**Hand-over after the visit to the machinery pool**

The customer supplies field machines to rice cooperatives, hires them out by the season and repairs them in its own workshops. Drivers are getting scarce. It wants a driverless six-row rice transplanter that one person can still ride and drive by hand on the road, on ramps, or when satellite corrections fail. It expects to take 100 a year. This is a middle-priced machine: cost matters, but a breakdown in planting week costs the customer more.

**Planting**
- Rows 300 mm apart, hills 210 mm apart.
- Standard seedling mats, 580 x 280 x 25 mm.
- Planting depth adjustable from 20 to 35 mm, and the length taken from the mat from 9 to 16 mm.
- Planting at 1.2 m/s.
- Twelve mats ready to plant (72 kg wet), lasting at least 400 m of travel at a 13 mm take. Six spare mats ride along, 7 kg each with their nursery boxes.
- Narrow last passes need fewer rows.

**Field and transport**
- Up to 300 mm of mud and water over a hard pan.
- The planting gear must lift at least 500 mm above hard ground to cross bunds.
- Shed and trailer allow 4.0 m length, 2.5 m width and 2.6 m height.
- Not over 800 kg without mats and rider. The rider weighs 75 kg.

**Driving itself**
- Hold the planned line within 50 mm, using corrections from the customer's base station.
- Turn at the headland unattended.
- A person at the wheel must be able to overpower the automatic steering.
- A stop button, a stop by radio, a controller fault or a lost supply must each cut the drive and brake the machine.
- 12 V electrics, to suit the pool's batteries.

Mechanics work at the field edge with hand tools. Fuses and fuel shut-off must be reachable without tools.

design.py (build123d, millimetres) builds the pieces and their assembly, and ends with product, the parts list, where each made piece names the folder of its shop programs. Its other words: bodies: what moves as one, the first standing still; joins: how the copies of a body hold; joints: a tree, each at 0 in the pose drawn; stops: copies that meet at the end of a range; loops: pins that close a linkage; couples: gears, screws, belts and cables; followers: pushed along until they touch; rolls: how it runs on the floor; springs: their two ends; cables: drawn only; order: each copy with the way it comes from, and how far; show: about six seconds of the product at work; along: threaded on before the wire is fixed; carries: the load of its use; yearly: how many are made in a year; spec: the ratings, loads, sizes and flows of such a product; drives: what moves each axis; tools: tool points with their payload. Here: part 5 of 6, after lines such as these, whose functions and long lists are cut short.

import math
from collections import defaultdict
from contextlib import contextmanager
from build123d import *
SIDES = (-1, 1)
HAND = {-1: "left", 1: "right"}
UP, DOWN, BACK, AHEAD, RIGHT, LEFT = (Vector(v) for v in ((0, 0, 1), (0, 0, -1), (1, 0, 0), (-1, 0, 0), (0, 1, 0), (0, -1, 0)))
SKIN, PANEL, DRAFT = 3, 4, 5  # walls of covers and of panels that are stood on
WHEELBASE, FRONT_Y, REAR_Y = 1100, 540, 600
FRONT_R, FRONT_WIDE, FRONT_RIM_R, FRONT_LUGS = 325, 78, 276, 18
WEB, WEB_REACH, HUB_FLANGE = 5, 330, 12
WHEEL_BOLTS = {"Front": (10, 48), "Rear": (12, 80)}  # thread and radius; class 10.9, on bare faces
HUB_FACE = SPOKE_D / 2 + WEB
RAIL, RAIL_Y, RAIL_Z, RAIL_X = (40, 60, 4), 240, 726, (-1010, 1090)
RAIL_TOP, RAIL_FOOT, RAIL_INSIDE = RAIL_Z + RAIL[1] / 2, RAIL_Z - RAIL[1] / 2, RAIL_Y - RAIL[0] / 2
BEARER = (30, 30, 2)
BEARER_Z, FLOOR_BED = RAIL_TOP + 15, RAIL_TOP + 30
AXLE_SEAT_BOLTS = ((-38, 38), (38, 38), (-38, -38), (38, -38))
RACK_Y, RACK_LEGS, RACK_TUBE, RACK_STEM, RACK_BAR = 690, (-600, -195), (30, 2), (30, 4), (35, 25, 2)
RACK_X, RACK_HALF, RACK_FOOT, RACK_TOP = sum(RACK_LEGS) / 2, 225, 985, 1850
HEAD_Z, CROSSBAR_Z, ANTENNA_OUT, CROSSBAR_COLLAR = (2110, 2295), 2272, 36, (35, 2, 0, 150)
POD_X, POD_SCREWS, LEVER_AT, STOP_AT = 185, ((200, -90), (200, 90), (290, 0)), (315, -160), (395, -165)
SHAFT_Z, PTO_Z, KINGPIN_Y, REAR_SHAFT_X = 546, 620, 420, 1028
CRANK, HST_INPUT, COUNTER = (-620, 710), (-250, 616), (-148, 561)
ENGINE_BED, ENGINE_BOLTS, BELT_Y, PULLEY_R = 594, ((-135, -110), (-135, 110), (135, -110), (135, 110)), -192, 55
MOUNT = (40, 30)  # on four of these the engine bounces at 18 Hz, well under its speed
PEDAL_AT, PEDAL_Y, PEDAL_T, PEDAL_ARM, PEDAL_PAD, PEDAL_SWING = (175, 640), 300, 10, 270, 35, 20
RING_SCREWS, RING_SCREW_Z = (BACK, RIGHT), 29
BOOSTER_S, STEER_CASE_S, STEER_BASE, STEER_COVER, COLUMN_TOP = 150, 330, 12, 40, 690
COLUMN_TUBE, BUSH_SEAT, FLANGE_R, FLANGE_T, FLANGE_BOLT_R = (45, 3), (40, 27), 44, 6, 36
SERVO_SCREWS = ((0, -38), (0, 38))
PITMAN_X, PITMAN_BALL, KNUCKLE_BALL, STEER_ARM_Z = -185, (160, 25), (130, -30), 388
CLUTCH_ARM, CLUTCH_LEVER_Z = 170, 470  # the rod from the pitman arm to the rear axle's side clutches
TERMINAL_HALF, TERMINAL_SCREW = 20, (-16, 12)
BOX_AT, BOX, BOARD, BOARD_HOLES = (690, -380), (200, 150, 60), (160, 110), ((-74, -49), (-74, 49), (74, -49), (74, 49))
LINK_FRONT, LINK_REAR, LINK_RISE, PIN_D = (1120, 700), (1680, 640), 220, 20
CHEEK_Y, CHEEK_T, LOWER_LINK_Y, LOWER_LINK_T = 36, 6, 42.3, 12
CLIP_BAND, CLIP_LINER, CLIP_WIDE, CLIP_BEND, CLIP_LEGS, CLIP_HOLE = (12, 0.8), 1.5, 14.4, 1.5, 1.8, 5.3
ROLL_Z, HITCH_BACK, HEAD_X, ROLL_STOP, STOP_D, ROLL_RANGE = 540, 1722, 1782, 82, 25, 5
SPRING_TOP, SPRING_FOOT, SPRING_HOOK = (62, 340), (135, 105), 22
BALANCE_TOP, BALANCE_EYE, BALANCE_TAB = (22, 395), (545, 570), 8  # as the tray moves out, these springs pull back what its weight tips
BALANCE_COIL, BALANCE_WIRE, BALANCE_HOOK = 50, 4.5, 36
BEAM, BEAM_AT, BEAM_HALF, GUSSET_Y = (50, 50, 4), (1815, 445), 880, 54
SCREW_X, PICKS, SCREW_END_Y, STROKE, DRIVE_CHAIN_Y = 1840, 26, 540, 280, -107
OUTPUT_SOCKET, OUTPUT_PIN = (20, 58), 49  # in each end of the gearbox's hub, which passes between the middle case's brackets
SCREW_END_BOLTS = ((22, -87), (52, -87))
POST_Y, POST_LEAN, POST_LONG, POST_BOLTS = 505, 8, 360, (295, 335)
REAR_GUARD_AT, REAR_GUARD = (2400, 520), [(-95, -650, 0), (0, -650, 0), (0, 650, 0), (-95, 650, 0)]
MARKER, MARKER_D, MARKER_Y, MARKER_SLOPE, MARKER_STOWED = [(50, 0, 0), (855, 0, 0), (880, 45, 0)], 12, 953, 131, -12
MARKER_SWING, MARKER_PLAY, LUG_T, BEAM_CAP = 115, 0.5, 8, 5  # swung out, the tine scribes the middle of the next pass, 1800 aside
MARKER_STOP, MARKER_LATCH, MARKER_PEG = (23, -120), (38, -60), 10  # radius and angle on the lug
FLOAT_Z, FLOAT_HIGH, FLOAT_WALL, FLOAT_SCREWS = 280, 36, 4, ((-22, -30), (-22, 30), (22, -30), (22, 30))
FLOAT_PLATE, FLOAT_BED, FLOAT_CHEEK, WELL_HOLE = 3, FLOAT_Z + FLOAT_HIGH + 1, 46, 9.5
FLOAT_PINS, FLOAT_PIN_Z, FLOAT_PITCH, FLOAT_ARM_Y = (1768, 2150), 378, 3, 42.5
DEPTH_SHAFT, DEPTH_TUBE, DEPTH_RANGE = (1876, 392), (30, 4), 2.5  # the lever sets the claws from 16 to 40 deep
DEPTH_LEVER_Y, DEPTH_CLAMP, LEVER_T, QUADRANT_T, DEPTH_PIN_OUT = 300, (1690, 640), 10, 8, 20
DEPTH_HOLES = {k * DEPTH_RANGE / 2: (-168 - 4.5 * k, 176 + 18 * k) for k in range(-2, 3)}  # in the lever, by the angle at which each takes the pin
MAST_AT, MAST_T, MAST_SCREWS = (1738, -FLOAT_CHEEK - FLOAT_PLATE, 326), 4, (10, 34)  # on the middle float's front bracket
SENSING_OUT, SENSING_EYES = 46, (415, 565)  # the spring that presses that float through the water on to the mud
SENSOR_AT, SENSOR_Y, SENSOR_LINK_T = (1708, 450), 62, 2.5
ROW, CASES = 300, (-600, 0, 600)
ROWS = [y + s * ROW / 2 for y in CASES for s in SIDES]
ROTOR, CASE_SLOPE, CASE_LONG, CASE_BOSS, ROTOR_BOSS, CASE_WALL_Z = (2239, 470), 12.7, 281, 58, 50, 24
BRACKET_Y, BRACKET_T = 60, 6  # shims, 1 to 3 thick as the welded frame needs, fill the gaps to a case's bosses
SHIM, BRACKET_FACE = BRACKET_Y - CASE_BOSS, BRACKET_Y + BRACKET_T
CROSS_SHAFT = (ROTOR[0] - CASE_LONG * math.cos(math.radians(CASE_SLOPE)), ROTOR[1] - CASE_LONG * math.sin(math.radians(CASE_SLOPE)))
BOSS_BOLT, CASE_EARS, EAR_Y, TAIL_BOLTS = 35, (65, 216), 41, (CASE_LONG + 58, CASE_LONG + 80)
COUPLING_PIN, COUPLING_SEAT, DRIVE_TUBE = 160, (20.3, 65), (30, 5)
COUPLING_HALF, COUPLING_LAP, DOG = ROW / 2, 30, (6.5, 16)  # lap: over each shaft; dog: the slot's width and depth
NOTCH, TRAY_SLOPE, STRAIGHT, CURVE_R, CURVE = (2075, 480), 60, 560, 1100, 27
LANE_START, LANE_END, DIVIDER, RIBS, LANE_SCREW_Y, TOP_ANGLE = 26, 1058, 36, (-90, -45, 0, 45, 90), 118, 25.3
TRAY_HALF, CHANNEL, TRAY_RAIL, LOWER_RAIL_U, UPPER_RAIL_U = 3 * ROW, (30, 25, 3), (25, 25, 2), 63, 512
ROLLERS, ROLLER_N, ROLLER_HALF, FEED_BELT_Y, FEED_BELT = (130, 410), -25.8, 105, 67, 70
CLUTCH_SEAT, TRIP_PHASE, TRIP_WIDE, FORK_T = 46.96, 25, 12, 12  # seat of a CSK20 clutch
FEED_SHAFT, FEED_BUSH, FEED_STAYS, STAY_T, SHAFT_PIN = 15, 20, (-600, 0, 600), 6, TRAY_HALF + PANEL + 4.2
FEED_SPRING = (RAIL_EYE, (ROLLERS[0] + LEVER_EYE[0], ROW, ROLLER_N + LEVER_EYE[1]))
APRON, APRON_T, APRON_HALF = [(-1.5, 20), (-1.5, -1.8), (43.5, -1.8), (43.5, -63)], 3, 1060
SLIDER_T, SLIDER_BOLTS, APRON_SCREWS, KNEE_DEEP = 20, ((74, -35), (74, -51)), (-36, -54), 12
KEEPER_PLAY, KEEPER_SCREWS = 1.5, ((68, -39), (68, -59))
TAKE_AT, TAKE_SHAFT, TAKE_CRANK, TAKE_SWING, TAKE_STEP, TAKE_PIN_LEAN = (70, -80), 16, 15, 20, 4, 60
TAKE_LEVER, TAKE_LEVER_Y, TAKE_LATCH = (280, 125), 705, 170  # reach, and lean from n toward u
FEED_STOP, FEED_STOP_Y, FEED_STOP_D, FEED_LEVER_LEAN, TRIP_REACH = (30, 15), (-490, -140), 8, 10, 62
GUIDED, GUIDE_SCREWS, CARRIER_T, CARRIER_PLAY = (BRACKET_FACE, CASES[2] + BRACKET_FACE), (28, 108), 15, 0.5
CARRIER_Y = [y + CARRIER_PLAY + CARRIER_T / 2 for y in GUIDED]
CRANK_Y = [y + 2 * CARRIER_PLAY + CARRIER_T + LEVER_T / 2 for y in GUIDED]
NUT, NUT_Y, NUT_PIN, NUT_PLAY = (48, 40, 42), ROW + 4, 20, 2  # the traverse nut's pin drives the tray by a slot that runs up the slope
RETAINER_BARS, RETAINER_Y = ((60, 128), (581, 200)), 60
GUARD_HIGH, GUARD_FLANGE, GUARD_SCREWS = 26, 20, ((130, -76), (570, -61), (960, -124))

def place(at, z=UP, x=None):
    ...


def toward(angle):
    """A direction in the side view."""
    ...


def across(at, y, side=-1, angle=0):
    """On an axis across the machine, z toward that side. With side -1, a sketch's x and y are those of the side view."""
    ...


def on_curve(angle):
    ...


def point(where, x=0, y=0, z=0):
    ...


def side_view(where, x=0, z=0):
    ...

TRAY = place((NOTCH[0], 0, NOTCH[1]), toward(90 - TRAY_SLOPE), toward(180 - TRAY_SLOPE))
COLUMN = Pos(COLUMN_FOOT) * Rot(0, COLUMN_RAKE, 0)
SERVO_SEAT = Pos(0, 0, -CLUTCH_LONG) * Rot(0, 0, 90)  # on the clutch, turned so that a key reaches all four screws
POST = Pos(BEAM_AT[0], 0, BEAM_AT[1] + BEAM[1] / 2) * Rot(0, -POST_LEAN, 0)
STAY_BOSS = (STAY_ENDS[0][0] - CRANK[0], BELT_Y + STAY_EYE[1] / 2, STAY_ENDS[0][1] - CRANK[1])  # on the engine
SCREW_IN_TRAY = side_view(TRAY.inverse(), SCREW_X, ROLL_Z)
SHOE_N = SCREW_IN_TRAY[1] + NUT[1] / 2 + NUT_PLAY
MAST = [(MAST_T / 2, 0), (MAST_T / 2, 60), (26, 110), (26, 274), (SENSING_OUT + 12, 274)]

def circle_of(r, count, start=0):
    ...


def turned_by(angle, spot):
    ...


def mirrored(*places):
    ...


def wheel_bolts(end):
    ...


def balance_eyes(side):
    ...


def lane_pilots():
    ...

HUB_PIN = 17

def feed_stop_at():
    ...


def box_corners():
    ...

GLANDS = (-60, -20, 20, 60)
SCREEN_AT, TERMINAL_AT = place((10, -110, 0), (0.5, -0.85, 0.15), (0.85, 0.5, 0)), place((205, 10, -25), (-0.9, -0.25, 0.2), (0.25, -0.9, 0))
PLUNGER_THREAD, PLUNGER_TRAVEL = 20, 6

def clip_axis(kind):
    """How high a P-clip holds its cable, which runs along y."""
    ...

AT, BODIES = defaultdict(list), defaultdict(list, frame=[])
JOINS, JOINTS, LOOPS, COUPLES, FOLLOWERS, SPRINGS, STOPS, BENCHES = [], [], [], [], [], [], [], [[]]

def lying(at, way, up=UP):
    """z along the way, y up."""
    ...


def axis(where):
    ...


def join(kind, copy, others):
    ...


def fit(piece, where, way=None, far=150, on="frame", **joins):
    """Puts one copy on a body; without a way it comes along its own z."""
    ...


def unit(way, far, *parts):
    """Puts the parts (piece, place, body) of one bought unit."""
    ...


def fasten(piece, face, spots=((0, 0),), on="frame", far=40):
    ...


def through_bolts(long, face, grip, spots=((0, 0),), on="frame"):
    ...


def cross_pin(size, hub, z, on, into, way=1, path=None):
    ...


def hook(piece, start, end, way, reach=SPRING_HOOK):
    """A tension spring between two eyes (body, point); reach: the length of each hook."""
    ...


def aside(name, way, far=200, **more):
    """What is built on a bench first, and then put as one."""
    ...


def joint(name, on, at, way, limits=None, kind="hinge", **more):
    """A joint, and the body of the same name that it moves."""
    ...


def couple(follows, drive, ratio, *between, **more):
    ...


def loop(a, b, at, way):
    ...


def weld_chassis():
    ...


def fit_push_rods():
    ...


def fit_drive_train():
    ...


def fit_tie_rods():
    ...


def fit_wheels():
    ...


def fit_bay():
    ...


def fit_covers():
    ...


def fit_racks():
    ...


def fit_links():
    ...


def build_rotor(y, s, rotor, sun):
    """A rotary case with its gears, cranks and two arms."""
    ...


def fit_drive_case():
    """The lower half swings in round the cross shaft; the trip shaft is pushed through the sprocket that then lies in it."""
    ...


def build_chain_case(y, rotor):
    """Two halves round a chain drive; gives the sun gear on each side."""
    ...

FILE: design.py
def fit_chain_cases():
    """Each goes in, and comes out, by itself, with the coupling tubes slid back; gives the suns of each."""
    frame, suns, slid = "planter roll", {}, {}
    for y in sorted(CASES, key=abs, reverse=True):
        k = CASES.index(y) + 1
        with aside(f"chain case {k}", DOWN, **({} if y else {"aside": slid})):
            suns[y] = build_chain_case(y, joint(f"rotor {k}", frame, across(ROTOR, y), LEFT))
        for s in SIDES:
            fit("Case shim", across(CROSS_SHAFT, y + s * (CASE_BOSS + SHIM / 2) + SHIM / 2, -1, CASE_SLOPE), toward(CASE_SLOPE + 90), 60, frame)
            fasten("Bolt M8x25", across(CROSS_SHAFT, y + s * BRACKET_FACE, s, CASE_SLOPE), [(x, 0) for x in mirrored(BOSS_BOLT)], frame, 27)
        if y:
            s = y // abs(y)
            tube = fit("Coupling tube", across(CROSS_SHAFT, s * ROW, s), [LEFT * s * (COUPLING_LAP + 2), DOWN * 100], on="cross shaft")
            slid[tube] = RIGHT * s * (COUPLING_LAP + 2)
    for s, tube in zip(SIDES, slid):
        fit("Clutch pin", Pos(CROSS_SHAFT[0], s * (CASES[2] - COUPLING_PIN), CROSS_SHAFT[1] + DRIVE_TUBE[0] / 2), far=40, on="cross shaft", snap=tube)
    return suns


def fit_plunger(name, at, on):
    """It latches that body, and is drawn back to free it; gives its pin."""
    joint(name, on, at, axis(at), [0, PLUNGER_TRAVEL], "slide")
    return unit(axis(at), 30, ("Plunger body", at, on), ("Plunger pin", at, name))[1]


def marker_hinge(side, out=0):
    """z along the hinge, y away from the machine; out: from the middle of the lug toward the marker."""
    return place((BEAM_AT[0], side * MARKER_Y, BEAM_AT[1]), toward(MARKER_SLOPE + 90) * side, toward(MARKER_SLOPE)) * Pos(0, 0, side * out)


def fit_marker(s, lug):
    """It is swung out by hand, and lies on its stop."""
    frame, name, front = "planter roll", f"{HAND[s]} marker", toward(MARKER_SLOPE + 90)
    middle = marker_hinge(s, LUG_T / 2 + MARKER_PLAY + MARKER_D / 2) * Rot(0, 0, MARKER_STOWED)
    peg, latch = (turned_by(angle, (r, 0)) for r, angle in (MARKER_STOP, MARKER_LATCH))
    stop = fit("Dowel 10x20", place(point(marker_hinge(s, -LUG_T / 2), *peg), front), far=20, on=frame, press=lug)
    with aside(name, front, 40):
        pivot = fit("Marker pivot", middle * Pos(0, 0, -MARKER_D / 2), on=name)
        fit("Row marker", middle, far=30, on=name, weld=pivot)
    fasten("Washer M10", place(middle.position + front * (MARKER_D / 2 + MARKER_PLAY), front), on=frame)
    fasten("Guide screw", place(marker_hinge(s, LUG_T / 2).position, front), on=frame)
    pin = fit_plunger(f"{name} latch", place(point(marker_hinge(s, LUG_T / 2), *latch), -front), frame)
    joint(name, frame, middle, axis(middle), [0, MARKER_SWING], after={f"{name} latch": PLUNGER_TRAVEL}, holds_by=[pin, pivot])
    STOPS.extend({"joint": name, "at": end, "between": [stop, pivot]} for end in (0, MARKER_SWING))


def fit_sensing_spring(on):
    """It holds the nose down with more than the float's whole buoyancy; the eye bolt sets it for soft or firm mud."""
    foot, y = place(MAST_AT, UP, LEFT), MAST_AT[1] - SENSING_OUT
    screws, (low, high) = [(0, z) for z in MAST_SCREWS], (Vector(MAST_AT[0], y, z) for z in SENSING_EYES)
    with aside("sensing mast", [LEFT * 5, AHEAD * 30, UP * 50, AHEAD * 200]):
        fit("Sensing mast", foot, on=on)
        with aside("eye bolt", DOWN, 40):
            fit("Eye bolt", Pos(high), on=on)
            fit("Nut M6", foot * place((SENSING_OUT, 0, MAST[-1][1] - MAST_T / 2), DOWN), UP, 40, on)
        fit("Nut M6", foot * Pos(SENSING_OUT, 0, MAST[-1][1] + MAST_T / 2), far=30, on=on)
    fasten("Cap screw M6x16", lying(Vector(MAST_AT) + LEFT * MAST_T, LEFT), screws, on, 20)
    fasten("Lock nut M6", lying(Vector(MAST_AT) + RIGHT * FLOAT_PLATE, RIGHT), screws, on, 12)
    hook("Sensing spring", ("planter roll", low), (on, high), LEFT)


def fit_carriers():
    """Four of them bear apron and tray, and the take shaft's cranks hold them on the slope."""
    frame, face, (u, n) = "planter roll", axis(TRAY), TAKE_AT
    joint("apron", frame, point(TRAY, u, 0, n), toward(180 - TRAY_SLOPE), kind="slide")
    for s in SIDES:
        for bracket, y in zip(GUIDED, CARRIER_Y):
            inside = y - CARRIER_T / 2 - SLIDER_T
            with aside(f"{HAND[s]} carrier {GUIDED.index(bracket) + 1}", face, 100):
                carrier = fit("Apron carrier", tray_plate(s * y, CARRIER_T), on="apron")
                fit("Lower slider", tray_plate(s * (inside + SLIDER_T / 2), SLIDER_T), face, on="apron")
                for piece, out in (("Plain washer M6", 0), ("Cap screw M6x30", 1.6)):
                    fasten(piece, tray_face(s * (inside - out), -s), [(a, -s * b) for a, b in SLIDER_BOLTS], "apron", 32)
            screws = fasten("Guide screw", tray_face(s * bracket, s), [(a, s * n) for a in GUIDE_SCREWS], frame, 28)
    STOPS.extend({"joint": "take", "at": end, "between": [screws[0], carrier]} for end in mirrored(TAKE_SWING))


def fit_apron():
    fit("Apron", TRAY, [toward(-TRAY_SLOPE) * 2, axis(TRAY) * 80], on="apron")
    for y in mirrored(*CARRIER_Y):
        fit("Apron knee", tray_plate(y, CARRIER_T), toward(-TRAY_SLOPE), 60, "apron")
    seat = TRAY * lying((APRON[2][0] - APRON_T / 2 - KNEE_DEEP, 0, 0), AHEAD)
    fasten("Cap screw M6x25", seat, [(y, b) for y in mirrored(*CARRIER_Y) for b in APRON_SCREWS], "apron", 28)


def fit_take_shaft(quadrant):
    """It is pushed in from the right, through the brackets and its arms."""
    line, arms = tray_face(0, 1) * Pos(TAKE_AT), {}
    for s in SIDES:
        for y in CRANK_Y:
            pin = line * place((0, TAKE_CRANK, s * (y + LEVER_T / 2)), DOWN * s)
            with aside(f"{HAND[s]} take crank {CRANK_Y.index(y) + 1}", [RIGHT * s * 15, toward(180 - TRAY_SLOPE) * 5, axis(TRAY) * 100]):
                arms[s * y] = fit("Take crank", line * Pos(0, 0, s * y - LEVER_T / 2), on="take")
                fit("Dowel 8x24", pin, far=30, on="take", press=arms[s * y])
    with aside("feed stop", axis(TRAY), 100):
        rod = fit("Feed stop", tray_face(0, 1) * Pos(feed_stop_at()), on="take")
        for s, y in zip(SIDES, FEED_STOP_Y):
            arms[y] = fit("Feed stop arm", line * Pos(0, 0, y - LEVER_T / 2), RIGHT * s, 20, "take", weld=rod)
    bar = fit("Take shaft", line * Rot(0, 0, -TAKE_PIN_LEAN), far=1450, on="take")
    arms[TAKE_LEVER_Y] = fit("Take lever", line * Pos(0, 0, TAKE_LEVER_Y - LEVER_T / 2), far=30, on="take")
    for y, arm in arms.items():
        cross_pin("4x24", line * Rot(0, 0, -TAKE_PIN_LEAN), y, "take", [arm, bar])
    joint("take", "planter roll", line, RIGHT, mirrored(TAKE_SWING), after={"take latch": PLUNGER_TRAVEL}, holds_by=["Plunger pin-1", quadrant])
    fit_plunger("take latch", line * Pos(*turned_by(-TAKE_LEVER[1], (0, TAKE_LATCH)), TAKE_LEVER_Y - LEVER_T / 2), "take")
    LOOPS.append({"between": ["apron", "take"], "at": point(line, 0, TAKE_CRANK, CARRIER_Y[0]), "axis": RIGHT, "type": "slot", "along": axis(TRAY)})


def fit_floats():
    """Each float is hinged at its tail to the depth shaft's arms. The middle one works a sensor, and the controller moves the lift to keep it level."""
    frame, cheek = "planter roll", FLOAT_CHEEK + FLOAT_PLATE
    with aside("depth shaft", DOWN, 450):
        tube = fit("Depth shaft", across(DEPTH_SHAFT, 0), on="depth")
        for y in sorted([DEPTH_LEVER_Y, *[y + d + 3 for y in CASES for d in mirrored(FLOAT_ARM_Y)]]):
            fit("Depth lever" if y == DEPTH_LEVER_Y else "Float arm", across(DEPTH_SHAFT, y), RIGHT, 700 - y, "depth", weld=tube)
    for s in SIDES:
        y = s * (CASES[2] + BRACKET_FACE + 6)
        fit("Depth bearing", across(DEPTH_SHAFT, y + 3 - 3 * s), RIGHT * s, 30, frame)
        through_bolts(25, across((SCREW_X, ROLL_Z), y, s), 12, [(x, -s * z) for x, z in SCREW_END_BOLTS], frame)
    stud = fit("Bolt M10x35", across(DEPTH_CLAMP, DEPTH_LEVER_Y - LEVER_T), far=40, on="depth")
    fasten("Washer M10", across(DEPTH_CLAMP, DEPTH_LEVER_Y + QUADRANT_T, 1), on="depth")
    fit("Wing nut M10", across(DEPTH_CLAMP, DEPTH_LEVER_Y + QUADRANT_T + 2.5, 1), far=30, on="depth")  # the pin bears the planter; this only takes up its play
    setting = across(DEPTH_SHAFT, DEPTH_LEVER_Y - LEVER_T) * Pos(DEPTH_HOLES[0])
    pin = fit("Depth pin", setting, far=30, on="depth pin")
    joint("depth", frame, across(DEPTH_SHAFT, 0), LEFT, mirrored(DEPTH_RANGE), after={"depth pin": DEPTH_PIN_OUT}, holds_by=[pin, "Depth quadrant-1"])
    joint("depth pin", "depth", setting, LEFT, [0, DEPTH_PIN_OUT], "slide", comes_out=True)
    STOPS.extend({"joint": "depth", "at": end, "between": [stud, "Depth quadrant-1"]} for end in mirrored(DEPTH_RANGE))

    sensor, eye = across(SENSOR_AT, SENSOR_Y + 6, 1), across((FLOAT_PINS[0], SENSOR_AT[1]), cheek, 1, -90)
    with aside("float sensor", [RIGHT * 3, UP * 60, AHEAD * 200]):
        _, arm = unit(UP, 0, ("Float sensor", sensor * Rot(0, 0, 90), frame), ("Sensor arm", sensor, joint("float sensor", frame, sensor, LEFT)))
        fit("Sensor link", across((FLOAT_PINS[0], FLOAT_PIN_Z), cheek + 0.1, 1, 90), LEFT, 12, joint("sensor link", "float sensor", eye, LEFT))
        cross_pin("3x16", eye, -1.6, "float sensor", arm)
    fasten("Cap screw M5x10", sensor * Pos(0, 0, 4), [(x, 0) for x in mirrored(28)], frame)
    for k, y in enumerate(CASES, 1):
        name, pins = f"float {k}", [across((x, FLOAT_PIN_Z), y, 1, 90) for x in FLOAT_PINS]
        joint(name, "depth", pins[1], LEFT, mirrored(FLOAT_PITCH), holds_by="load")
        with aside(name, DOWN):
            ski = fit("Float", Pos(BEAM_AT[0], y, FLOAT_Z), on=name)
            for x in FLOAT_PINS:
                bed = place((x, y, FLOAT_BED), UP, RIGHT)
                for at in FLOAT_SCREWS:
                    fit("Well nut", bed * Pos(*at, -1), far=30, on=name, press=ski)
                fit("Float bracket", bed, on=name)
                fasten("Cap screw M5x20", bed * Pos(0, 0, FLOAT_PLATE), FLOAT_SCREWS, name, 24)
        for at, way in zip(pins, ([AHEAD * 400], [DOWN * 35, BACK * 400])):
            fit("Clevis pin", at * Pos(0, 0, -cheek), [LEFT * 110, *way], on=name)
            if y or at is pins[1]:
                fit("Washer M10", at * Pos(0, 0, cheek + 0.1), far=15, on=name)
            fit("Circlip 10", at * Pos(0, 0, cheek + 2.85), far=15, on=name)
        STOPS.extend({"joint": name, "at": end, "between": [f"Clevis pin-{2 * k - 1}", f"Float guide-{2 * k}"]} for end in mirrored(FLOAT_PITCH))
    fit_sensing_spring("float 2")
    loop("sensor link", "float 2", Vector(FLOAT_PINS[0], cheek + 1, FLOAT_PIN_Z), LEFT)


def build_planter():
    frame, screw_at = "planter roll", (SCREW_X, ROLL_Z)
    head, back = lying((HEAD_X, 0, ROLL_Z), BACK), lying((HITCH_BACK, 0, ROLL_Z), BACK)
    beam = fit("Planter beam", lying((BEAM_AT[0], 0, BEAM_AT[1]), RIGHT), on=frame)
    with aside("head plate", AHEAD):
        plate_ = fit("Head plate", head, on=frame)
        fit("Roll journal", head, AHEAD, on=frame, weld=plate_)
        stop = fit("Roll stop", head * Pos(0, ROLL_STOP), AHEAD, on=frame, weld=plate_)
    join("weld", plate_, beam)
    for y in mirrored(GUSSET_Y):
        fit("Head gusset", across((HEAD_X + 8, BEAM_AT[1] + BEAM[1] / 2), y + 3), UP, on=frame, weld=[plate_, beam])
    for y in CASES:
        for s in SIDES:
            fit("Case bracket", across(CROSS_SHAFT, y + s * (BRACKET_Y + BRACKET_T / 2) + BRACKET_T / 2), BACK, on=frame, weld=beam)
    lugs = {}
    for s in SIDES:
        post = fit("Tray post", Pos(0, s * POST_Y) * POST, UP, on=frame, weld=beam)
        for z in POST_BOLTS:
            fit("Post sleeve", POST * lying((0, s * POST_Y, z), RIGHT * s), on=frame, weld=post)
        fit("Planter guard", place((0, 0, BEAM_AT[1]), UP * s, BACK), BACK, on=frame, weld=beam)
        cap = fit("Beam cap", across(BEAM_AT, s * BEAM_HALF, s), far=30, on=frame, weld=beam)
        lugs[s] = fit("Marker lug", marker_hinge(s) * Pos(0, 0, -LUG_T / 2), RIGHT * s, 30, frame, weld=cap)
    for y in CASES:
        for d in mirrored(FLOAT_ARM_Y):
            fit("Float guide", across((FLOAT_PINS[0], FLOAT_PIN_Z), y + d + 3), DOWN, on=frame, weld=beam)
    fit("Sensor tab", across(SENSOR_AT, SENSOR_Y + 6), AHEAD, on=frame, weld=beam)
    fit("Sensing tab", across((MAST_AT[0], SENSING_EYES[0]), MAST_AT[1] - SENSING_OUT + 2.5), AHEAD, on=frame, weld=beam)
    fit("Depth quadrant", across(DEPTH_SHAFT, DEPTH_LEVER_Y + QUADRANT_T), UP, on=frame, weld=beam)
    quadrant = fit("Take quadrant", across(side_view(TRAY, *TAKE_AT), TAKE_LEVER_Y - LEVER_T / 2 - 1), UP, on=frame, weld=beam)

    joint("traverse screw", frame, across(screw_at, 0), LEFT)
    joint("cross shaft", frame, across(CROSS_SHAFT, 0), LEFT)
    joint("traverse nut", frame, across(screw_at, ROW), RIGHT, mirrored(STROKE / 2), "slide")
    unit([BACK * 120, UP * 250], 0, ("Planter gearbox", Pos(SCREW_X, 0, ROLL_Z), frame), ("Planter input", lying((SCREW_X, 0, ROLL_Z), AHEAD), "planting"),
         ("Planter output", across(screw_at, 0), "traverse screw"))
    fasten("Bolt M8x20", head * Rot(180, 0, 0), circle_of(54, 4, 45), frame)
    couple("traverse screw", "planting", 1, "Planter output-1", "Planter input-1", unit=True)
    nut_at = across(screw_at, NUT_Y, 1, 180 - TRAY_SLOPE)
    screw, nut_ = unit([RIGHT * 42, toward(65) * 250], 0, ("Traverse screw", across(screw_at, 0, 1), "traverse screw"), ("Traverse nut", nut_at, "traverse nut"))
    cross_pin("6x30", across(screw_at, 0, 1), OUTPUT_PIN, "traverse screw", screw, -1)
    couple("traverse nut", "traverse screw", STROKE / PICKS / 360, nut_, screw, unit=True)
    STOPS.extend({"joint": "traverse nut", "at": end, "between": [nut_, screw]} for end in mirrored(STROKE / 2))  # there the groove turns the nut back

    suns = fit_chain_cases()
    fit_carriers()
    fit_drive_case()
    for s in SIDES:
        end = fit("Screw bracket", across(screw_at, s * (SCREW_END_Y + 6) + 6), RIGHT * s, 40, frame)
        fit("Bush 20x24x12", across(screw_at, s * SCREW_END_Y, s), far=30, on=frame, press=end)
        fasten("Bolt M8x20", across(screw_at, s * (SCREW_END_Y - 6), -s), [(x, s * z) for x, z in SCREW_END_BOLTS], frame)
    fit_take_shaft(quadrant)
    fit_apron()
    with aside("rear guard", UP):
        tube = fit("Rear guard", Pos(REAR_GUARD_AT[0], 0, REAR_GUARD_AT[1]), on=frame)
        sides = {y: -1 if y > 0 else 1 for y in CASES}
        for y, s in sides.items():
            fit("Guard stay", across(REAR_GUARD_AT, y + s * (CASE_WALL_Z + 2.5) + 2.5), AHEAD, on=frame, weld=tube)
    for y, s in sides.items():
        face = across(CROSS_SHAFT, y + s * (CASE_WALL_Z + 5), s, CASE_SLOPE)
        fasten("Cap screw M6x60", face, [(x, 0) for x in TAIL_BOLTS], frame, 62)
        fasten("Lock nut M6", across(CROSS_SHAFT, y - s * CASE_WALL_Z, -s, CASE_SLOPE), [(x, 0) for x in TAIL_BOLTS], frame, 12)
    for k, y in enumerate(CASES, 1):
        for s in SIDES:
            build_rotor(y, s, f"rotor {k}", suns[y][s])
    fit_floats()

    with aside("hitch", AHEAD, 150):
        wall = fit("Hitch plate", back, on="hitch")
        sleeve = fit("Roll sleeve", head * Pos(0, 0, -63.2), on="hitch", weld=wall)
        for y in (-CHEEK_Y, CHEEK_Y + CHEEK_T):
            fit("Hitch cheek", across(LINK_REAR, y), AHEAD, on="hitch", weld=wall)
        fit("Bush 45x50x50", head * Pos(0, 0, -63.2), on="hitch", press=sleeve)
    fit("Thrust washer", head * Pos(0, 0, -66.35), AHEAD, 50, frame)
    fit("Circlip 45", head * Pos(0, 0, -68.2), AHEAD, 50, frame)
    STOPS.extend({"joint": frame, "at": end, "between": [stop, wall]} for end in mirrored(ROLL_RANGE))
    for s in SIDES:
        a, b = point(back, s * SPRING_TOP[0], SPRING_TOP[1], 4), point(head, s * SPRING_FOOT[0], SPRING_FOOT[1], 4)
        hook("Roll spring", ("hitch", a), (frame, b), RIGHT * s)

    joint("tray", "apron", point(TRAY, LOWER_RAIL_U, 0, -CHANNEL[1]), RIGHT, kind="slide")
    with aside("tray", axis(TRAY), 400):
        build_tray()
    pin = point(nut_at, 0, NUT[1] / 2 + NUT_PLAY + FORK_T / 2, NUT[2] / 2)
    LOOPS.append({"between": ["tray", "traverse nut"], "at": pin, "axis": axis(TRAY), "type": "slot", "along": toward(180 - TRAY_SLOPE)})
    for s in SIDES:
        outside = POST_Y + BEARER[1] / 2 + SLIDER_T
        fit("Upper slider", tray_plate(s * (outside - SLIDER_T / 2), SLIDER_T), [toward(-TRAY_SLOPE) * 17, axis(TRAY) * -150], on=frame)
        face, spots = POST * lying((0, s * outside, 0), RIGHT * s), [(0, z) for z in POST_BOLTS]
        fasten("Washer M8", face, spots, frame)
        through_bolts(65, face * Pos(0, 0, 2), BEARER[1] + SLIDER_T + 2, spots, frame)
        fit("Tray keeper", tray_plate(s * (TRAY_HALF - SLIDER_T / 2), SLIDER_T), -axis(TRAY), 60, "tray")
        fasten("Tapping screw 4.8x32", tray_face(s * (TRAY_HALF - SLIDER_T), -s), [(u, -s * n) for u, n in KEEPER_SCREWS], "tray")
        hook("Balance spring", *zip(("hitch", "tray"), balance_eyes(s)), AHEAD, BALANCE_HOOK)
        fit_marker(s, lugs[s])


def tray_face(y, side):
    """A plane across the tray that looks to that side; x runs up the slope."""
    return Pos(0, y) * TRAY * place((0, 0, 0), LEFT * side, BACK)


def tray_plate(y, t):
    """For a plate drawn in u and n, with its middle at y."""
    return tray_face(y - t / 2, 1)


def fit_feed():
    """Each lane's belts go round their two rollers on the bench; the six sets are laid in, and the shafts pushed through them."""
    face, shafts = axis(TRAY), {name: tray_face(0, 1) * Pos(u, ROLLER_N) for u, name in zip(ROLLERS, ("mat feed", "upper roller"))}
    rollers = defaultdict(list)
    for y in ROWS:
        with aside(f"belts of row {ROWS.index(y) + 1}", face):
            for name, at in shafts.items():
                rollers[name].append(fit("Feed roller", at * Pos(0, 0, y), face, on=name))
            for s in SIDES:
                fit("Feed belt", shafts["mat feed"] * Pos(0, 0, y + s * FEED_BELT_Y), RIGHT * s, 90, "tray")
    hub_at = shafts["mat feed"] * Pos(0, 0, -ROW)
    joint("feed lever", "tray", hub_at, RIGHT, [-11, 32])
    with aside("feed lever", [toward(180 - TRAY_SLOPE) * 12, face * 250]):
        hub = fit("Clutch hub", hub_at, on="mat feed")
        outer, inner = unit(LEFT, 30, ("Feed clutch outer", hub_at * Pos(0, 0, -7), "feed lever"), ("Feed clutch inner", hub_at * Pos(0, 0, -7), "mat feed"))
        join("press", inner, hub)
        lever = fit("Feed lever", hub_at * Pos(0, 0, -3), LEFT, 30, "feed lever", press=outer)
    for name, at in shafts.items():
        joint(name, "tray", at, RIGHT)
        bar = fit("Feed shaft", at, far=1900, on=name)
        for y, roller in zip(ROWS, rollers[name]):
            cross_pin("4x40", at, y, name, [roller, bar])
        for y in mirrored(SHAFT_PIN):
            cross_pin("4x24", at, y, name, bar)
    cross_pin("4x24", hub_at, HUB_PIN, "mat feed", [hub, "Feed shaft-1"])
    hook("Feed spring", ("tray", point(TRAY, *FEED_SPRING[0])), ("feed lever", point(TRAY, *FEED_SPRING[1])), -face)
    FOLLOWERS.append({"joint": "feed lever", "between": [lever, "Trip cam-1", "Trip cam-2", "Feed stop-1"], "toward": -1})
    couple("mat feed", "feed lever", 1, inner, outer, friction=True)
    couple("upper roller", "mat feed", 1, rollers["upper roller"][0], rollers["mat feed"][0], belt="Feed belt-1")

def build_tray():
    face, up_slope, screw = axis(TRAY), toward(180 - TRAY_SLOPE), "Tapping screw 4.8x16"
    top = TRAY * on_curve(TOP_ANGLE) * Pos(0, 0, -5.45)
    lower = fit("Lower slide rail", TRAY * lying((LOWER_RAIL_U, 0, 0), RIGHT, DOWN), on="tray")
    fork = fit("Tray fork", tray_plate(NUT_Y - FORK_T / 2, FORK_T), up_slope, on="tray", weld=lower)
    fit("Tray shoe", Pos(0, NUT_Y + NUT[2] / 2) * TRAY * Pos(SCREW_IN_TRAY[0], 0, SHOE_N), -face, on="tray", weld=fork)
    upper = fit("Upper slide rail", TRAY * lying((UPPER_RAIL_U, 0, -CHANNEL[0] / 2), RIGHT, AHEAD), face, on="tray", weld=fork)
    sides = {s: fit("Tray side", tray_plate(s * (TRAY_HALF + PANEL / 2), PANEL), RIGHT * s, on="tray", weld=[lower, upper]) for s in SIDES}
    fit("Tray rail", top * lying((0, 0, -TRAY_RAIL[1] / 2), RIGHT), face, on="tray", weld=list(sides.values()))
    walls = [(sides[s], s * (TRAY_HALF + PANEL), s) for s in SIDES]
    walls += [(fit("Feed stay", tray_plate(y, STAY_T), face, on="tray", weld=lower), y + STAY_T / 2, 1) for y in FEED_STAYS]
    for s in SIDES:
        fit("Balance tab", TRAY * Pos(BALANCE_EYE[0], s * BALANCE_EYE[1], -CHANNEL[0] - BALANCE_TAB), -face, on="tray", weld=upper)
    for wall, y, s in walls:
        for u in ROLLERS:
            fit("Feed bush", tray_face(y, s) * Pos(u, s * ROLLER_N), far=20, on="tray", press=wall)
    fit("Feed bush", tray_face(NUT_Y, 1) * Pos(ROLLERS[1], ROLLER_N), far=20, on="tray", press=fork)
    fit_feed()
    for y in ROWS:
        fit("Lane extension", Pos(0, y) * top, on="tray")
        fit("Lane", Pos(0, y) * TRAY, far=250, on="tray")
    for at in (Pos(LOWER_RAIL_U, 0), on_curve(TOP_ANGLE)):
        fasten(screw, TRAY * at * Pos(0, 0, SKIN), [(0, y) for y in lane_pilots()], "tray")
    for k, y in enumerate(ROWS):
        fit("Long mat" if k % 3 else "Seedling mat", Pos(0, y) * TRAY * Pos(LANE_START + 2, 0, SKIN + 4), on="tray", rests=f"Lane-{k + 1}")
    with aside("retainer", face, 300):
        bars = [fit("Retainer bar", tray_face(0, 1) * Pos(at), face, on="tray") for at in RETAINER_BARS]
        for y in ROWS:
            for d in mirrored(RETAINER_Y):
                fit("Retainer rod", Pos(0, y + d) * TRAY, -face, on="tray", weld=bars)  # resistance welded
    for s in SIDES:
        outside = tray_face(s * (TRAY_HALF + PANEL), s)
        fasten("Cap screw M6x16", outside, [(u, s * n) for u, n in RETAINER_BARS], "tray")
        fit(f"{HAND[s].title()} tray guard", outside, on="tray")
        fasten("Tapping screw 4.8x13", outside * Pos(0, 0, SKIN + 0.05), [(u, s * n) for u, n in GUARD_SCREWS], "tray")


weld_chassis()
fit_push_rods()
fit_drive_train()
fit_tie_rods()
fit_bay()
fit_links()
fit_wheels()
fit_covers()
fit_racks()

# ---------------------------------------------------------------- Parts list

STEEL, SHAFT_STEEL, GEAR_STEEL = "structural steel S355", "steel C45", "case-hardening steel 16MnCr5"
PROFILE, BILLET, LIGHT_SHEET, ACETAL = "aluminium 6063-T6", "aluminium 6061-T6", "aluminium 5052-H32", "acetal (POM)"
WHITE, BLACK, BLUE = "white paint", "black paint", "#1846b8 plastic"


def made(material, finish, *names, **more):
    return {name: {"folder": name.lower().replace(" ", "_"), "material": material, "finish": finish, **more} for name in names}


def sold(name, material, finish, grams, **more):
    """One unit as it is sold; grams: the mass of each of its pieces."""
    return {piece: {"bought": name, "material": material, "finish": finish, "grams": mass, **more} for piece, mass in grams.items()}


def tapped(d, depth, points, way=UP, male=False, fine=0):
    pitch = fine or {3: 0.5, 5: 0.8, 6: 1, 8: 1.25, 10: 1.5, 12: 1.75, 15.875: 2.309}[d]
    return [{"male": male, "d": d, "pitch": pitch, "from": Vector(p), "to": Vector(p) + way * depth} for p in points]


PIECES = {
    **made(STEEL, WHITE, "Chassis rail", "Cross tube", "Floor bearer", "Rack bearer", "Nose bearer", "Outrigger", "Deck post", "Deck bearer", "Riser bearer",
           "Seat rail", "Seat stringer", "Rack socket", "Side plate", "Left side rail", "Right side rail", "Rear rail", "Stirrup", "Bumper", "Engine cradle",
           "Sight tab", "Axle seat", "Tower plate", "PTO hanger", "Push rod tab", "Bay plate", "Rack stem", "Rack bar", "Rack leg", "Shelf arm", "Antenna post",
           "Antenna sleeve", "Antenna plate", "Crossbar", "Planter beam", "Head plate", "Roll stop", "Roll journal", "Case bracket", "Tray post",
           "Planter guard", "Rear guard", "Guard stay", "Retainer bar", "Retainer rod", "Tower beam", "Rear post", "Front stringer",
           "Floor stringer", "Deck stringer", "Loom hanger", "Head gusset", "Post sleeve", "Lamp sleeve", "Floor rib", "Nose rib", "Float guide",
           "Sensor tab", "Depth quadrant", "Rail plate", "Crossbar collar", "Stay tab", "Rack foot bar", "Beam cap", "Marker lug", "Sensing tab",
           "Take quadrant", "Bumper strut"),
    **made(STEEL, BLACK, "Front rim", "Rear rim", "Front spoke", "Rear spoke", "Front web", "Rear web", "Sight rod", "Column flange", "Lower column", "Upper column",
           "Lower link", "Link tie", "Upper link", "Hitch cheek", "Hitch plate", "Roll sleeve", "Pedal arm", "Pedal pad", "Depth shaft", "Depth lever", "Float arm"),
    **made(STEEL, "#e0584c paint", "Row marker", "Marker pivot"),
    **made(STEEL, "zinc steel", "Bonnet foot", "Cowl foot", "Tank strap", "Battery strap", "Pitman arm", "Tie rod", "Control lever", "Screw bracket", "Feed lever",
           "Coupling tube", "Float bracket", "Clutch rod", "Depth bearing", "Sensor link", "Brake lever", "Apron carrier", "Take crank", "Take lever",
           "Feed stop", "Feed stop arm", "Sensing mast"),
    **made(SHAFT_STEEL, "zinc steel", "Steering shaft", "PTO shaft", "Lower pin", "Upper pin", "Cross shaft", "Trip shaft", "Trip cam", "Clutch hub"),
    **made("stainless steel 430", "stainless steel", "Feed shaft", "Take shaft"),
    **made(SHAFT_STEEL, "steel", "Rotor shaft", "Arm shaft", "Idler pin", "Planet stud", "Steering gear"),
    **made(GEAR_STEEL, "blackened steel", "Sun gear", "Idler gear", "Planet gear", "Left cam", "Right cam"),
    **made("stainless steel 420", "stainless steel", "Claw"),
    **made("stainless steel 304", "stainless steel", "Pusher", "Push fork", "Feed spring", "Sensing spring"),
    **made("spring steel", "zinc steel", "Roll spring", "Balance spring", "Brake spring"),
    **made("spring steel", "steel", "Pusher spring"),
    **made("spring steel", "steel", "Chain tensioner", flexible=True),
    **made("aluminium A356", "aluminium", "Chain case"),
    **made(BILLET, "aluminium", "Steering base", "Steering cover", "Rotary case", "Rotary lid", "Left arm", "Right arm", "Drive case", "Seal housing"),
    **made(PROFILE, "aluminium", "Lower slide rail", "Upper slide rail", "Tray rail", "Feed roller"),
    **made(LIGHT_SHEET, "aluminium", "Apron", "Tray side", "Tray fork", "Feed stay", "Balance tab", "Tray shoe", "Apron knee", "Case shim"),
    **made(ACETAL, "black plastic", "Column bush", "Lower slider", "Upper slider", "Tray keeper", "Chain shoe", "Feed bush"),
    **made(ACETAL, "#c8202a plastic", "Sight tip"),
    **made("ASA", "white plastic", "Left floor", "Right floor", "Rear deck", "Riser", "Left bonnet", "Right bonnet", "Bonnet spine"),
    **made("ASA", "#f0ead8 plastic", "Lane"),
    **made("ASA", "#3c464a plastic", "Cowl"),
    **made("ASA", BLUE, "Shelf", "Side step", "Lane extension", "Left tray guard", "Right tray guard"),
    **made("rubber EPDM", "#4a62a8 rubber", "Floor mat"),
    **made("rubber NR", "black rubber", "Front tyre", "Rear tyre"),
    **made("HDPE", "#d8d2c0 plastic", "Float", "Fuel tank"),
    **made("FR4", "green plastic", "Controller board"),

    **sold("air-cooled V-twin petrol engine, 8.3 kW at 3600 rpm, with fuel pump, starter and 12 V 40 A alternator", "aluminium", "dark grey paint", {"Engine": 42000, "Crankshaft": 650}),
    **sold("V pulley SPA 125, bore 20", "cast iron", "blackened steel", {"Pulley": 1400}),
    **sold("adjustable engine stay M12, 180 to 220 between its rubber-bushed eyes, 500 N/mm, 5 kN", "steel", "zinc steel", {"Engine stay": 520}),
    **sold("cogged V-belt XPA 1157", "rubber", "black rubber", {"V belt": 120}),
    **sold("paddy transaxle gearbox with HST, gear pump, sprung main clutch and wet brake with start switch, speed sensor, one-way PTO clutch, spacing gears for 120 to 210, bevel kingpin drives and boosted 10.5:1 steering gear", "steel", "dark grey paint",
           {"Transaxle": 62000, "HST input shaft": 580, "Countershaft": 5500, "Front axle shaft": 9000, "Gearbox output": 3500, "PTO output": 700, "Booster shaft": 600,
            "Pitman shaft": 3500, "Control shaft": 100, "Pedal shaft": 1100, "Kingpin shaft": 800, "Left knuckle": 8000, "Right knuckle": 8000, "Front hub": 3800}),
    **sold("paddy rear axle gearbox 7.6:1 with side clutches and spur drop cases", "steel", "dark grey paint",
           {"Rear axle": 31000, "Rear pinion": 600, "Rear cross shaft": 5000, "Rear hub": 9500, "Side clutch lever": 700}),
    **sold("double-jointed propeller shaft with sliding spline, 500 N m, hubs ISO 14 6 x 23 x 28", "steel", BLACK, {"Propeller shaft": 3800}),
    **sold("rubber mount 40 x 30, 45 Shore A, 150 N/mm, M10 stud and M10 nut", "rubber NR", "black rubber", {"Engine mount": 85}),
    **sold("housed electromagnetic friction clutch 12 V 1.5 A, slips at 20 N m, open without current", "steel", "zinc steel", {"Steering clutch": 900, "Clutch shaft": 380}),
    **sold("oval flange bearing UCFL204", "cast iron", "dark grey paint", {"PTO bearing housing": 380, "PTO bearing ring": 90}),
    **sold("telescopic cardan shaft, 80 N m, bores 20", "steel", "blackened steel", {"Cardan yoke": 220, "Cardan cross": 80, "Cardan tube": 1200, "Cardan bar": 950}),
    **sold("single-acting hydraulic cylinder 40/25 x 270 with stroke sensor, cross tubes for 20 mm pins, 180 bar", "steel", BLACK, {"Ram barrel": 4100, "Ram rod": 1900}),
    **sold("solenoid lift valve 12 V 2.5 A with check and relief valves, 100 bar", "steel", "zinc steel", {"Lift valve": 2800}),
    **sold("right-angle bevel gearbox 1:1, size 100, hollow output, with a slip clutch set to 70 N m", "aluminium", "aluminium", {"Planter gearbox": 3200, "Planter input": 500, "Planter output": 900}),
    **sold("self-reversing lead screw 24, stroke 280 in 26 turns, block nut with a 20 mm drive pin", "steel", "blackened steel", {"Traverse screw": 1700, "Traverse nut": 500}),
    **sold("sprocket 06B-1, 13 teeth, bore 20", "steel", "steel", {"Sprocket": 90}),
    **sold("single-position ball-detent torque limiter 35 N m, with sprocket 06B-1, 13 teeth, bore 20", "steel", "steel", {"Torque limiter": 400}),
    **sold("sprocket 06B-1, 26 teeth, bore 20", "steel", "steel", {"Large sprocket": 220}),
    **sold("roller chain 06B-1, 72 pitches", "steel", "blackened steel", {"Planting chain": 280}),
    **sold("roller chain 06B-1, 58 pitches", "steel", "blackened steel", {"Drive chain": 230}),
    **sold("timing belt 70 T10 720 with ribs on its back", "rubber", "black rubber", {"Feed belt": 230}),
    **sold("sealed one-way clutch bearing CSK20, 20 x 47 x 14, 50 N m", "steel", "steel", {"Feed clutch outer": 80, "Feed clutch inner": 30}),
    **sold("12 V 400 W servo motor with driver, encoder and 30:1 planetary reducer, CAN", "aluminium", "aluminium", {"Steering servo": 2700, "Servo shaft": 200}),
    **sold("electric linear actuator 12 V 3 A, 500 N, 18 mm/s, stroke 80, with potentiometer", "aluminium", "aluminium", {"Push rod case": 800, "Push rod": 150}),
    **sold("ball screw linear actuator 12 V 3 A, 700 N, 18 mm/s, stroke 80, with potentiometer and a 0.5 A magnetic clutch that frees the rod without current", "aluminium", "aluminium",
           {"Brake rod case": 1050, "Brake rod": 150}),
    **sold("Hall angle sensor 5 V, IP67", "PA6", "black plastic", {"Angle sensor": 60}),
    **sold("Hall angle sensor 5 V with a 60 mm lever, IP69K", "PA6", "black plastic", {"Float sensor": 60, "Sensor arm": 30}),
    **sold("attitude sensor 12 V 1 W, CAN, IP67", "aluminium", "aluminium", {"Attitude sensor": 220}),
    **sold("lead-acid starter battery 12 V 36 Ah", "PP", "black plastic", {"Battery": 10000}),
    **sold("die-cast enclosure 200 x 150 x 64, IP67, with four multi-cable glands", "aluminium", "grey paint", {"Controller box": 700, "Controller lid": 300}),
    **sold("multi-band GNSS antenna 5 V, 5/8-11 UNC, TNC", "ASA", "white plastic", {"Antenna": 450}),
    **sold("hexagon bolt 5/8-11 UNC x 7/8", "steel", "zinc steel", {"Antenna bolt": 65}),
    **sold("dual-antenna RTK receiver with radio and 4G, 12 V 6 W", "aluminium", "#2c6470 paint", {"Receiver": 750}),
    **sold("whip aerial 200, M8 base", "rubber", "black rubber", {"Whip aerial": 25}),
    **sold("10 inch on-board computer 12 V 15 W on a ball arm", "PC", "white plastic", {"Screen": 1700}),
    **sold("cover glass 231 x 130 on foam tape", "glass", "#9fb4d2 plastic", {"Screen glass": 115}),
    **sold("8 inch steering terminal 12 V 10 W on a ball arm", "PC", "black plastic", {"Terminal": 1400}),
    **sold("LED work lamp 12 V 18 W", "aluminium", "black plastic", {"Work lamp": 600}),
    **sold("LED headlamp 12 V 24 W", "PC", "chrome", {"Headlamp": 300}),
    **sold("instrument pod 12 V 3 W with key switch", "ABS", "#2c3438 plastic", {"Instrument pod": 1100}),
    **sold("friction-held speed lever with 5 V Hall sensor", "steel", "black plastic", {"Lever base": 250, "Speed lever": 220}),
    **sold("lever grip for an 11 mm rod", "TPE", "#e03428 plastic", {"Lever knob": 70}),
    **sold("emergency stop button 22 mm, 40 mm head, 2 NC, 10 A", "PA6", "#d02020 plastic", {"Stop button": 55, "Stop nut": 5}),
    **sold("three-spoke steering wheel 400, bore 20", "steel", "black plastic", {"Steering wheel": 1700}),
    **sold("pan seat with vinyl cushions", "steel", "black plastic", {"Seat": 7000}),
    **sold("vented push-on fuel cap 50", "rubber NBR", "black rubber", {"Fuel cap": 45}),
    **sold("rice seedling mat 580 x 280", "foam", "#4c9420 felt", {"Seedling mat": 5000}, prop=True),
    **sold("rice seedling mats, 760 x 280 together", "foam", "#4c9420 felt", {"Long mat": 6400}, prop=True),
    **sold("female rod end M12, right-hand, bore 12, 19 kN", "steel", "zinc steel", {"Rod end body": 81, "Rod end ball": 26}),
    **sold("shoulder screw ISO 7379 8 x 25, M6", "steel", "blackened steel", {"Shoulder screw": 17}),
    **sold("shoulder screw ISO 7379 10 x 16, M8, A2", "stainless steel 304", "stainless steel", {"Guide screw": 24}),
    **sold("index plunger M12x1.5, pin 6, travel 6, no rest position, stainless", "stainless steel 304", "black plastic", {"Plunger body": 21, "Plunger pin": 19}),
    **sold("locking pin 8 x 20 with a retaining magnet in its knob, 45 N, stainless, 28 kN double shear", "stainless steel 420", "stainless steel", {"Depth pin": 25}),
    **sold("ball lock pin 6 x 30, round handle, stainless, 16 kN double shear", "stainless steel 304", "stainless steel", {"Clutch pin": 15}),
    **sold("eye bolt DIN 444 M6 x 55, fully threaded, A2", "stainless steel 304", "stainless steel", {"Eye bolt": 16}),
    **sold("wrapped bronze bush 20 x 23 x 10", "phosphor bronze", "bronze", {"Bush 20x23x10": 9}),
    **sold("sintered bronze bush 20 x 24 x 12", "sintered bronze", "bronze", {"Bush 20x24x12": 12}),
    **sold("wrapped bronze bush 45 x 50 x 50", "phosphor bronze", "bronze", {"Bush 45x50x50": 160}),
    **sold("wrapped bronze bush 12 x 14 x 25", "phosphor bronze", "bronze", {"Bush 12x14x25": 9}),
    **sold("sintered bronze bush 8 x 12 x 12", "sintered bronze", "bronze", {"Bush 8x12x12": 5}),
    **sold("shaft seal 20 x 42 x 7, NBR", "rubber NBR", "black rubber", {"Seal 20x42x7": 12}),
    **sold("shaft seal 20 x 30 x 7, NBR", "rubber NBR", "black rubber", {"Seal 20x30x7": 5}),
    **sold("rubber washer 8 x 11.5 x 3, NBR 90 Shore A", "rubber NBR", "black rubber", {"Pusher buffer": 0.2}),
    **sold("hardened support washer DIN 988 45 x 55 x 3", "spring steel", "zinc steel", {"Thrust washer": 18}),
    **sold("clevis pin 10 x 105 with a groove for a DIN 471 circlip", "steel", "zinc steel", {"Clevis pin": 74}),
    **sold("flush rivet nut M6", "steel", "zinc steel", {"Rivet nut": 4}),
    **sold("wing screw DIN 316 M6 x 16", "steel", "zinc steel", {"Wing screw": 14}),
    **sold("wing screw DIN 316 M5 x 12", "steel", "zinc steel", {"Lid screw": 8}),
    **sold("blanking plug for a 12 hole, EPDM", "rubber EPDM", "black rubber", {"Column plug": 1.4}),
    **sold("grommet 50 x 60, NBR", "rubber NBR", "black rubber", {"Filler grommet": 14}),
    **sold("shaft seal 55 x 68 x 8, NBR", "rubber NBR", "black rubber", {"Rotor seal": 18}),
    **sold("shaft seal 48 x 58 x 6, NBR, with dirt lip", "rubber NBR", "black rubber", {"Arm seal": 9}),
    **sold("sealing plug for a 12 bore", "rubber NBR", "#d83030 rubber", {"Arm cap": 2}),
    **sold("shaft circlip DIN 471 10 x 1, groove 9.6 x 1.1", "spring steel", "zinc steel", {"Circlip 10": 0.3}, flexible=True),
    **sold("shaft circlip DIN 471 20 x 1.2, groove 19 x 1.3", "spring steel", "zinc steel", {"Circlip 20": 1.3}, flexible=True),
    **sold("shaft circlip DIN 471 45 x 1.75, groove 42.5 x 1.85", "spring steel", "zinc steel", {"Circlip 45": 7.5}, flexible=True),
    **sold("large washer ISO 7093 M10", "steel", "zinc steel", {"Washer M10": 14}),
    **sold("large washer ISO 7093 M8", "steel", "zinc steel", {"Washer M8": 6}),
    **sold("ribbed plug for tube 28 x 2", "TPE", "black plastic", {"Tube plug": 6}),
    **sold("large washer ISO 7093 M6", "steel", "zinc steel", {"Washer M6": 3}),
    **sold("rod wiper seal 8 x 14 x 4, NBR", "rubber NBR", "black rubber", {"Pusher seal": 0.6}),
    **sold("rubber well nut M5 with brass insert", "rubber EPDM", "black rubber", {"Well nut": 2}),
    **sold("fuel tank bushing for a 13 hole", "rubber NBR", "black rubber", {"Tank bushing": 2}),
    **sold("push-in fuel cock with strainer", "steel", "zinc steel", {"Fuel cock": 45}),
    **sold("insulated battery terminal with 30 A and 50 A fuses and a starter stud", "brass", "#b82020 plastic", {"Fuse terminal": 140}),
    **sold("battery terminal with master switch, 125 A", "brass", "black plastic", {"Master switch": 160}),
    **sold("P-clip 13 mm, band 12 wide, rubber-lined steel, M5", "steel", "zinc steel", {"Hose clip band": 6.1}),
    **sold("P-clip 13 mm, band 12 wide, rubber-lined steel, M5", "rubber EPDM", "black rubber", {"Hose clip liner": 1.4}, flexible=True),
    **sold("P-clip 4 mm, band 12 wide, rubber-lined steel, M5", "steel", "zinc steel", {"Lead clip band": 3.9}),
    **sold("P-clip 4 mm, band 12 wide, rubber-lined steel, M5", "rubber EPDM", "black rubber", {"Lead clip liner": 0.5}, flexible=True),
    **sold("round spacer M5 x 10, bore 5.3, outside 10, steel", "steel", "zinc steel", {"Clip spacer": 4.4}),
    "Wing nut M10": {"bought": "DIN315 M10"},
    "Set screw": {"bought": "ISO4026 M5x5"},
    "Washer M12": {"bought": "ISO7089 M12"},
    "Plain washer M6": {"bought": "ISO7089 M6"},
    "Plain washer M5": {"bought": "ISO7089 M5"},
}
for name in AT:
    for kind, standard in (("Bolt ", "ISO4017"), ("Nut ", "ISO4032"), ("Lock nut ", "ISO7040"), ("Cap screw ", "ISO4762"), ("Tapping screw ", "TAPPING"), ("Bearing ", "BEARING")):
        if name.startswith(kind):
            PIECES[name] = {"bought": f"{standard} {name.removeprefix(kind).split()[0]}"}
    if name.startswith("Dowel "):
        PIECES[name] = {"bought": f"hardened dowel pin ISO 8734 {name.split()[-1]}", "material": "bearing steel 100Cr6", "finish": "steel"}
    if name.startswith("Spring pin "):
        PIECES[name] = {"bought": f"spring pin ISO 8752 {name.split()[-1]}", "material": "spring steel", "finish": "zinc steel"}

AXLE_THREADS = tapped(10, 20, [(a, y + b, RAIL_FOOT - 6 - SHAFT_Z) for y in mirrored(RAIL_Y) for a, b in AXLE_SEAT_BOLTS], DOWN)
THREADS = {
    "Transaxle": AXLE_THREADS + tapped(5, 8, [(PITMAN_X, y, 135) for y in mirrored(28)], DOWN)
    + tapped(6, 15, [point(Pos(0, 0, -SHAFT_Z) * COLUMN, x, y, BOOSTER_S) for x, y in circle_of(FLANGE_BOLT_R, 3)], -axis(COLUMN)),
    "Rear axle": AXLE_THREADS,
    "Engine": tapped(10, 12, [(x, y, ENGINE_BED - CRANK[1]) for x, y in ENGINE_BOLTS]) + tapped(10, 25, [STAY_BOSS], RIGHT),
    **{f"{HAND[s].title()} knuckle": tapped(12, 14, [(KNUCKLE_BALL[0], s * KNUCKLE_BALL[1], STEER_ARM_Z - FRONT_R)]) for s in SIDES},
    **{f"{end} hub": tapped(WHEEL_BOLTS[end][0], HUB_FLANGE, [(x, y, wheel - HUB_FACE) for x, y in wheel_bolts(end)], DOWN)
       for end, wheel in (("Front", FRONT_Y - KINGPIN_Y), ("Rear", REAR_Y))},
    "PTO bearing ring": [tapped(5, 5, [UP * RING_SCREW_Z + way * 15], -way)[0] for way in RING_SCREWS],
    "Pitman shaft": tapped(10, 30, [(0, 0, 0.3)]),
    "Pedal shaft": tapped(10, 30, [(0, 0, PEDAL_T - 0.3)], DOWN),
    "Side clutch lever": tapped(12, 13, [(0, -CLUTCH_ARM)]),
    "Steering clutch": tapped(6, 10, [point(SERVO_SEAT, *at) for at in SERVO_SCREWS]),
    "Engine mount": tapped(10, 11, [(0, 0)], DOWN, male=True) + tapped(10, 11, [(0, 0, MOUNT[1])], DOWN),
    "Rivet nut": tapped(6, 14, [(0, 0)], DOWN),
    "Wing screw": tapped(6, 16, [(0, 0)], DOWN, male=True),
    "Lid screw": tapped(5, 12, [(0, 0)], DOWN, male=True),
    "Control shaft": tapped(6, 18, [(0, 0, 5.8)], DOWN),
    "Planter gearbox": tapped(8, 13.5, [(-50, y, z) for y, z in circle_of(54, 4, 45)], BACK),
    "Guide screw": tapped(8, 11, [(0, 0)], DOWN, male=True),
    "Plunger body": tapped(12, PLUNGER_THREAD, [(0, 0)], male=True, fine=1.5),
    "Eye bolt": tapped(6, 45, [(0, 0, 10)], male=True),
    "Controller box": tapped(3, 9, [(x, y, 12) for x, y in BOARD_HOLES], DOWN) + tapped(5, 14, [(x, y, BOX[2]) for x, y in box_corners()], DOWN),
    "Antenna": tapped(15.875, 22, [(0, 0)]),
    "Antenna bolt": tapped(15.875, 22, [(0, 0)], DOWN, male=True),
    **{name: tapped(8, 18, [(0, 0)], LEFT) for name in ("Screen", "Terminal")},
    "Receiver": tapped(8, 18, [(0, 0)], LEFT) + tapped(8, 8, [(x, -62, 45) for x in (-36, 0, 36)], DOWN),
    "Whip aerial": tapped(8, 7, [(0, 0)], DOWN, male=True),
    "Work lamp": tapped(8, 23, [(0, 0)], DOWN),
    "Headlamp": tapped(5, 12, [(x, 0) for x in mirrored(60)]),
    "Instrument pod": tapped(5, 12, POD_SCREWS),
    "Lever base": tapped(5, 12, [(x, 0) for x in mirrored(30)]),
    **{name: tapped(6, TERMINAL_HALF - 1, [(TERMINAL_SCREW[0], -s, TERMINAL_SCREW[1])], LEFT * s) for name, s in (("Fuse terminal", 1), ("Master switch", -1))},
    "Well nut": tapped(5, 6, [(0, 0, -8)], DOWN),
    "Rod end body": tapped(12, 22, [(0, 0, -50)]),
    "Shoulder screw": tapped(6, 9, [(0, 0)], DOWN, male=True),
}
for name, threads in THREADS.items():
    PIECES[name]["threads"] = threads


# ---------------------------------------------------------------- Cables and hoses

CABLES = []
RED, TRUNK_Z = "#b82020 rubber", 738
SOCKETS = {"J9": (-70, 36), "J4": (-50, 36), "J7": (-70, 18), "J10": (-50, 18), "J11": (-30, 36), "J2": (-10, 36), "J13": (-30, 18), "J14": (-10, 18),
           "J3": (10, 36), "J6": (30, 36), "J8": (10, 18), "J15": (30, 18), "J5": (50, 36), "J12": (70, 36), "J1": (60, 18)}  # on the board


def laid(d, *points, start="frame", onto=("frame", 0)):
    """Straight runs through corner points, bent at four diameters; onto: a body, and how many of the last points it carries."""
    points = [Vector(p) for p in points]
    legs = [b - a for a, b in zip(points, points[1:])]
    bodies = [start] * (len(points) - onto[1]) + [onto[0]] * onto[1]
    through = [[bodies[0], points[0], legs[0].normalized()]]
    for k, (come, go) in enumerate(zip(legs, legs[1:]), 1):
        room = min(come.length * (0.9 if k == 1 else 0.48), go.length * (0.9 if k == len(legs) - 1 else 0.48))
        back = min(room, 2 + 4 * d * math.tan(math.radians(come.get_angle(go)) / 2))
        through += [[bodies[k], points[k] + leg.normalized() * s * back, leg.normalized()] for s, leg in zip(SIDES, (come, go))]
    return [*through, [bodies[-1], points[-1], legs[-1].normalized()]]


def cable(d, *points, finish="black rubber", then=(), **bodies):
    """then: its further way, in slack loops from body to body."""
    CABLES.append({"d": d, "finish": finish, "through": [*laid(d, *points, **bodies), *then]})


def slack(body, at, way):
    """A place in a free loop, and the cable's way there."""
    return [body, Vector(at), Vector(way).normalized()]


def in_clip(kind, k, way):
    """Where a cable enters and leaves a P-clip; way: along the clip's own y."""
    return [point(AT[f"{kind} band"][k], 0, way * y, clip_axis(kind)) for y in mirrored(CLIP_WIDE / 2)]


def from_board(socket, lane, pole=0):
    """From a socket through the nearest gland, and across the bay to y = lane."""
    (x, y), box = SOCKETS[socket], AT["Controller box"][0]
    gland = min(GLANDS, key=lambda g: abs(g - x))
    slot, z = gland + math.copysign(3.3, x + pole - gland), 40 + math.copysign(3.3, 27 - y)
    outside = point(box, slot, BOX[1] / 2 - 10, z)
    return [point(box, x + pole, y, 13.6), point(box, x + pole, y, z), outside, Vector(outside.X, lane, outside.Z)]


def under_floor(lane, z=TRUNK_Z):
    return [(600, lane, z + 60), (520, lane, z)]


def trunk(socket, lane, x):
    """From a socket, forward under the floor to x."""
    return [*from_board(socket, lane), *under_floor(lane), (x, lane, TRUNK_Z)]


def plug(where, x, y, z, way, long=45):
    """The last straight of a cable; way: out of the socket, in the piece's own axes."""
    return [point(where, *(Vector(x, y, z) + way * long)), point(where, x, y, z)]


def lay_guidance_cables():
    screen, terminal, receiver = AT["Screen"][0] * SCREEN_AT, AT["Terminal"][0] * TERMINAL_AT, AT["Receiver"][0]
    x, inside, top = RACK_LEGS[1] + 27, RACK_Y - 23, RACK_TOP + RACK_BAR[1] + 8
    cable(6, *from_board("J8", -76), *under_floor(-76), (0, -76, TRUNK_Z), (-12, -30, BEARER_Z), (-12, 280, BEARER_Z), (-20, 335, 735), (x, 560, 730), (x, RACK_Y, 730),
          (x, RACK_Y, 1470), *plug(screen, 90, -82.5, 15, LEFT))
    cable(6, *plug(screen, 115, -82.5, 15, LEFT)[::-1], (-20, 660, 1600), *plug(terminal, 30, -80, 15, LEFT))
    cable(6, *plug(terminal, 0, 80, 15, RIGHT)[::-1], (x, inside, top), (RACK_X + 60, inside - 8, top), (-500, inside - 20, 1670), *plug(receiver, 36, -62, -66, DOWN))
    cable(5, *plug(AT["Antenna"][1], 42, 0, 11, BACK, 60)[::-1], (RACK_X + 160, 726, 2250), (RACK_X + 150, 715, 2150), (RACK_X + 70, RACK_Y, 2095), (RACK_X + 19, RACK_Y, 2070),
          (RACK_X + 19, RACK_Y - 4, top + 50), (RACK_X + 10, inside - 8, top + 10), (-520, inside - 6, RACK_TOP - 20), (-530, inside, 1660), *plug(receiver, 0, -62, -66, DOWN, 60))
    cable(5, *plug(AT["Antenna"][0], 42, 0, 11, BACK)[::-1], (RACK_X - 21, -580, CROSSBAR_Z), (RACK_X - 21, inside - 2, CROSSBAR_Z), (RACK_X - 21, inside - 2, top),
          (-560, inside - 2, RACK_TOP), (-560, inside - 2, 1645), *plug(receiver, -36, -62, -66, DOWN, 75))
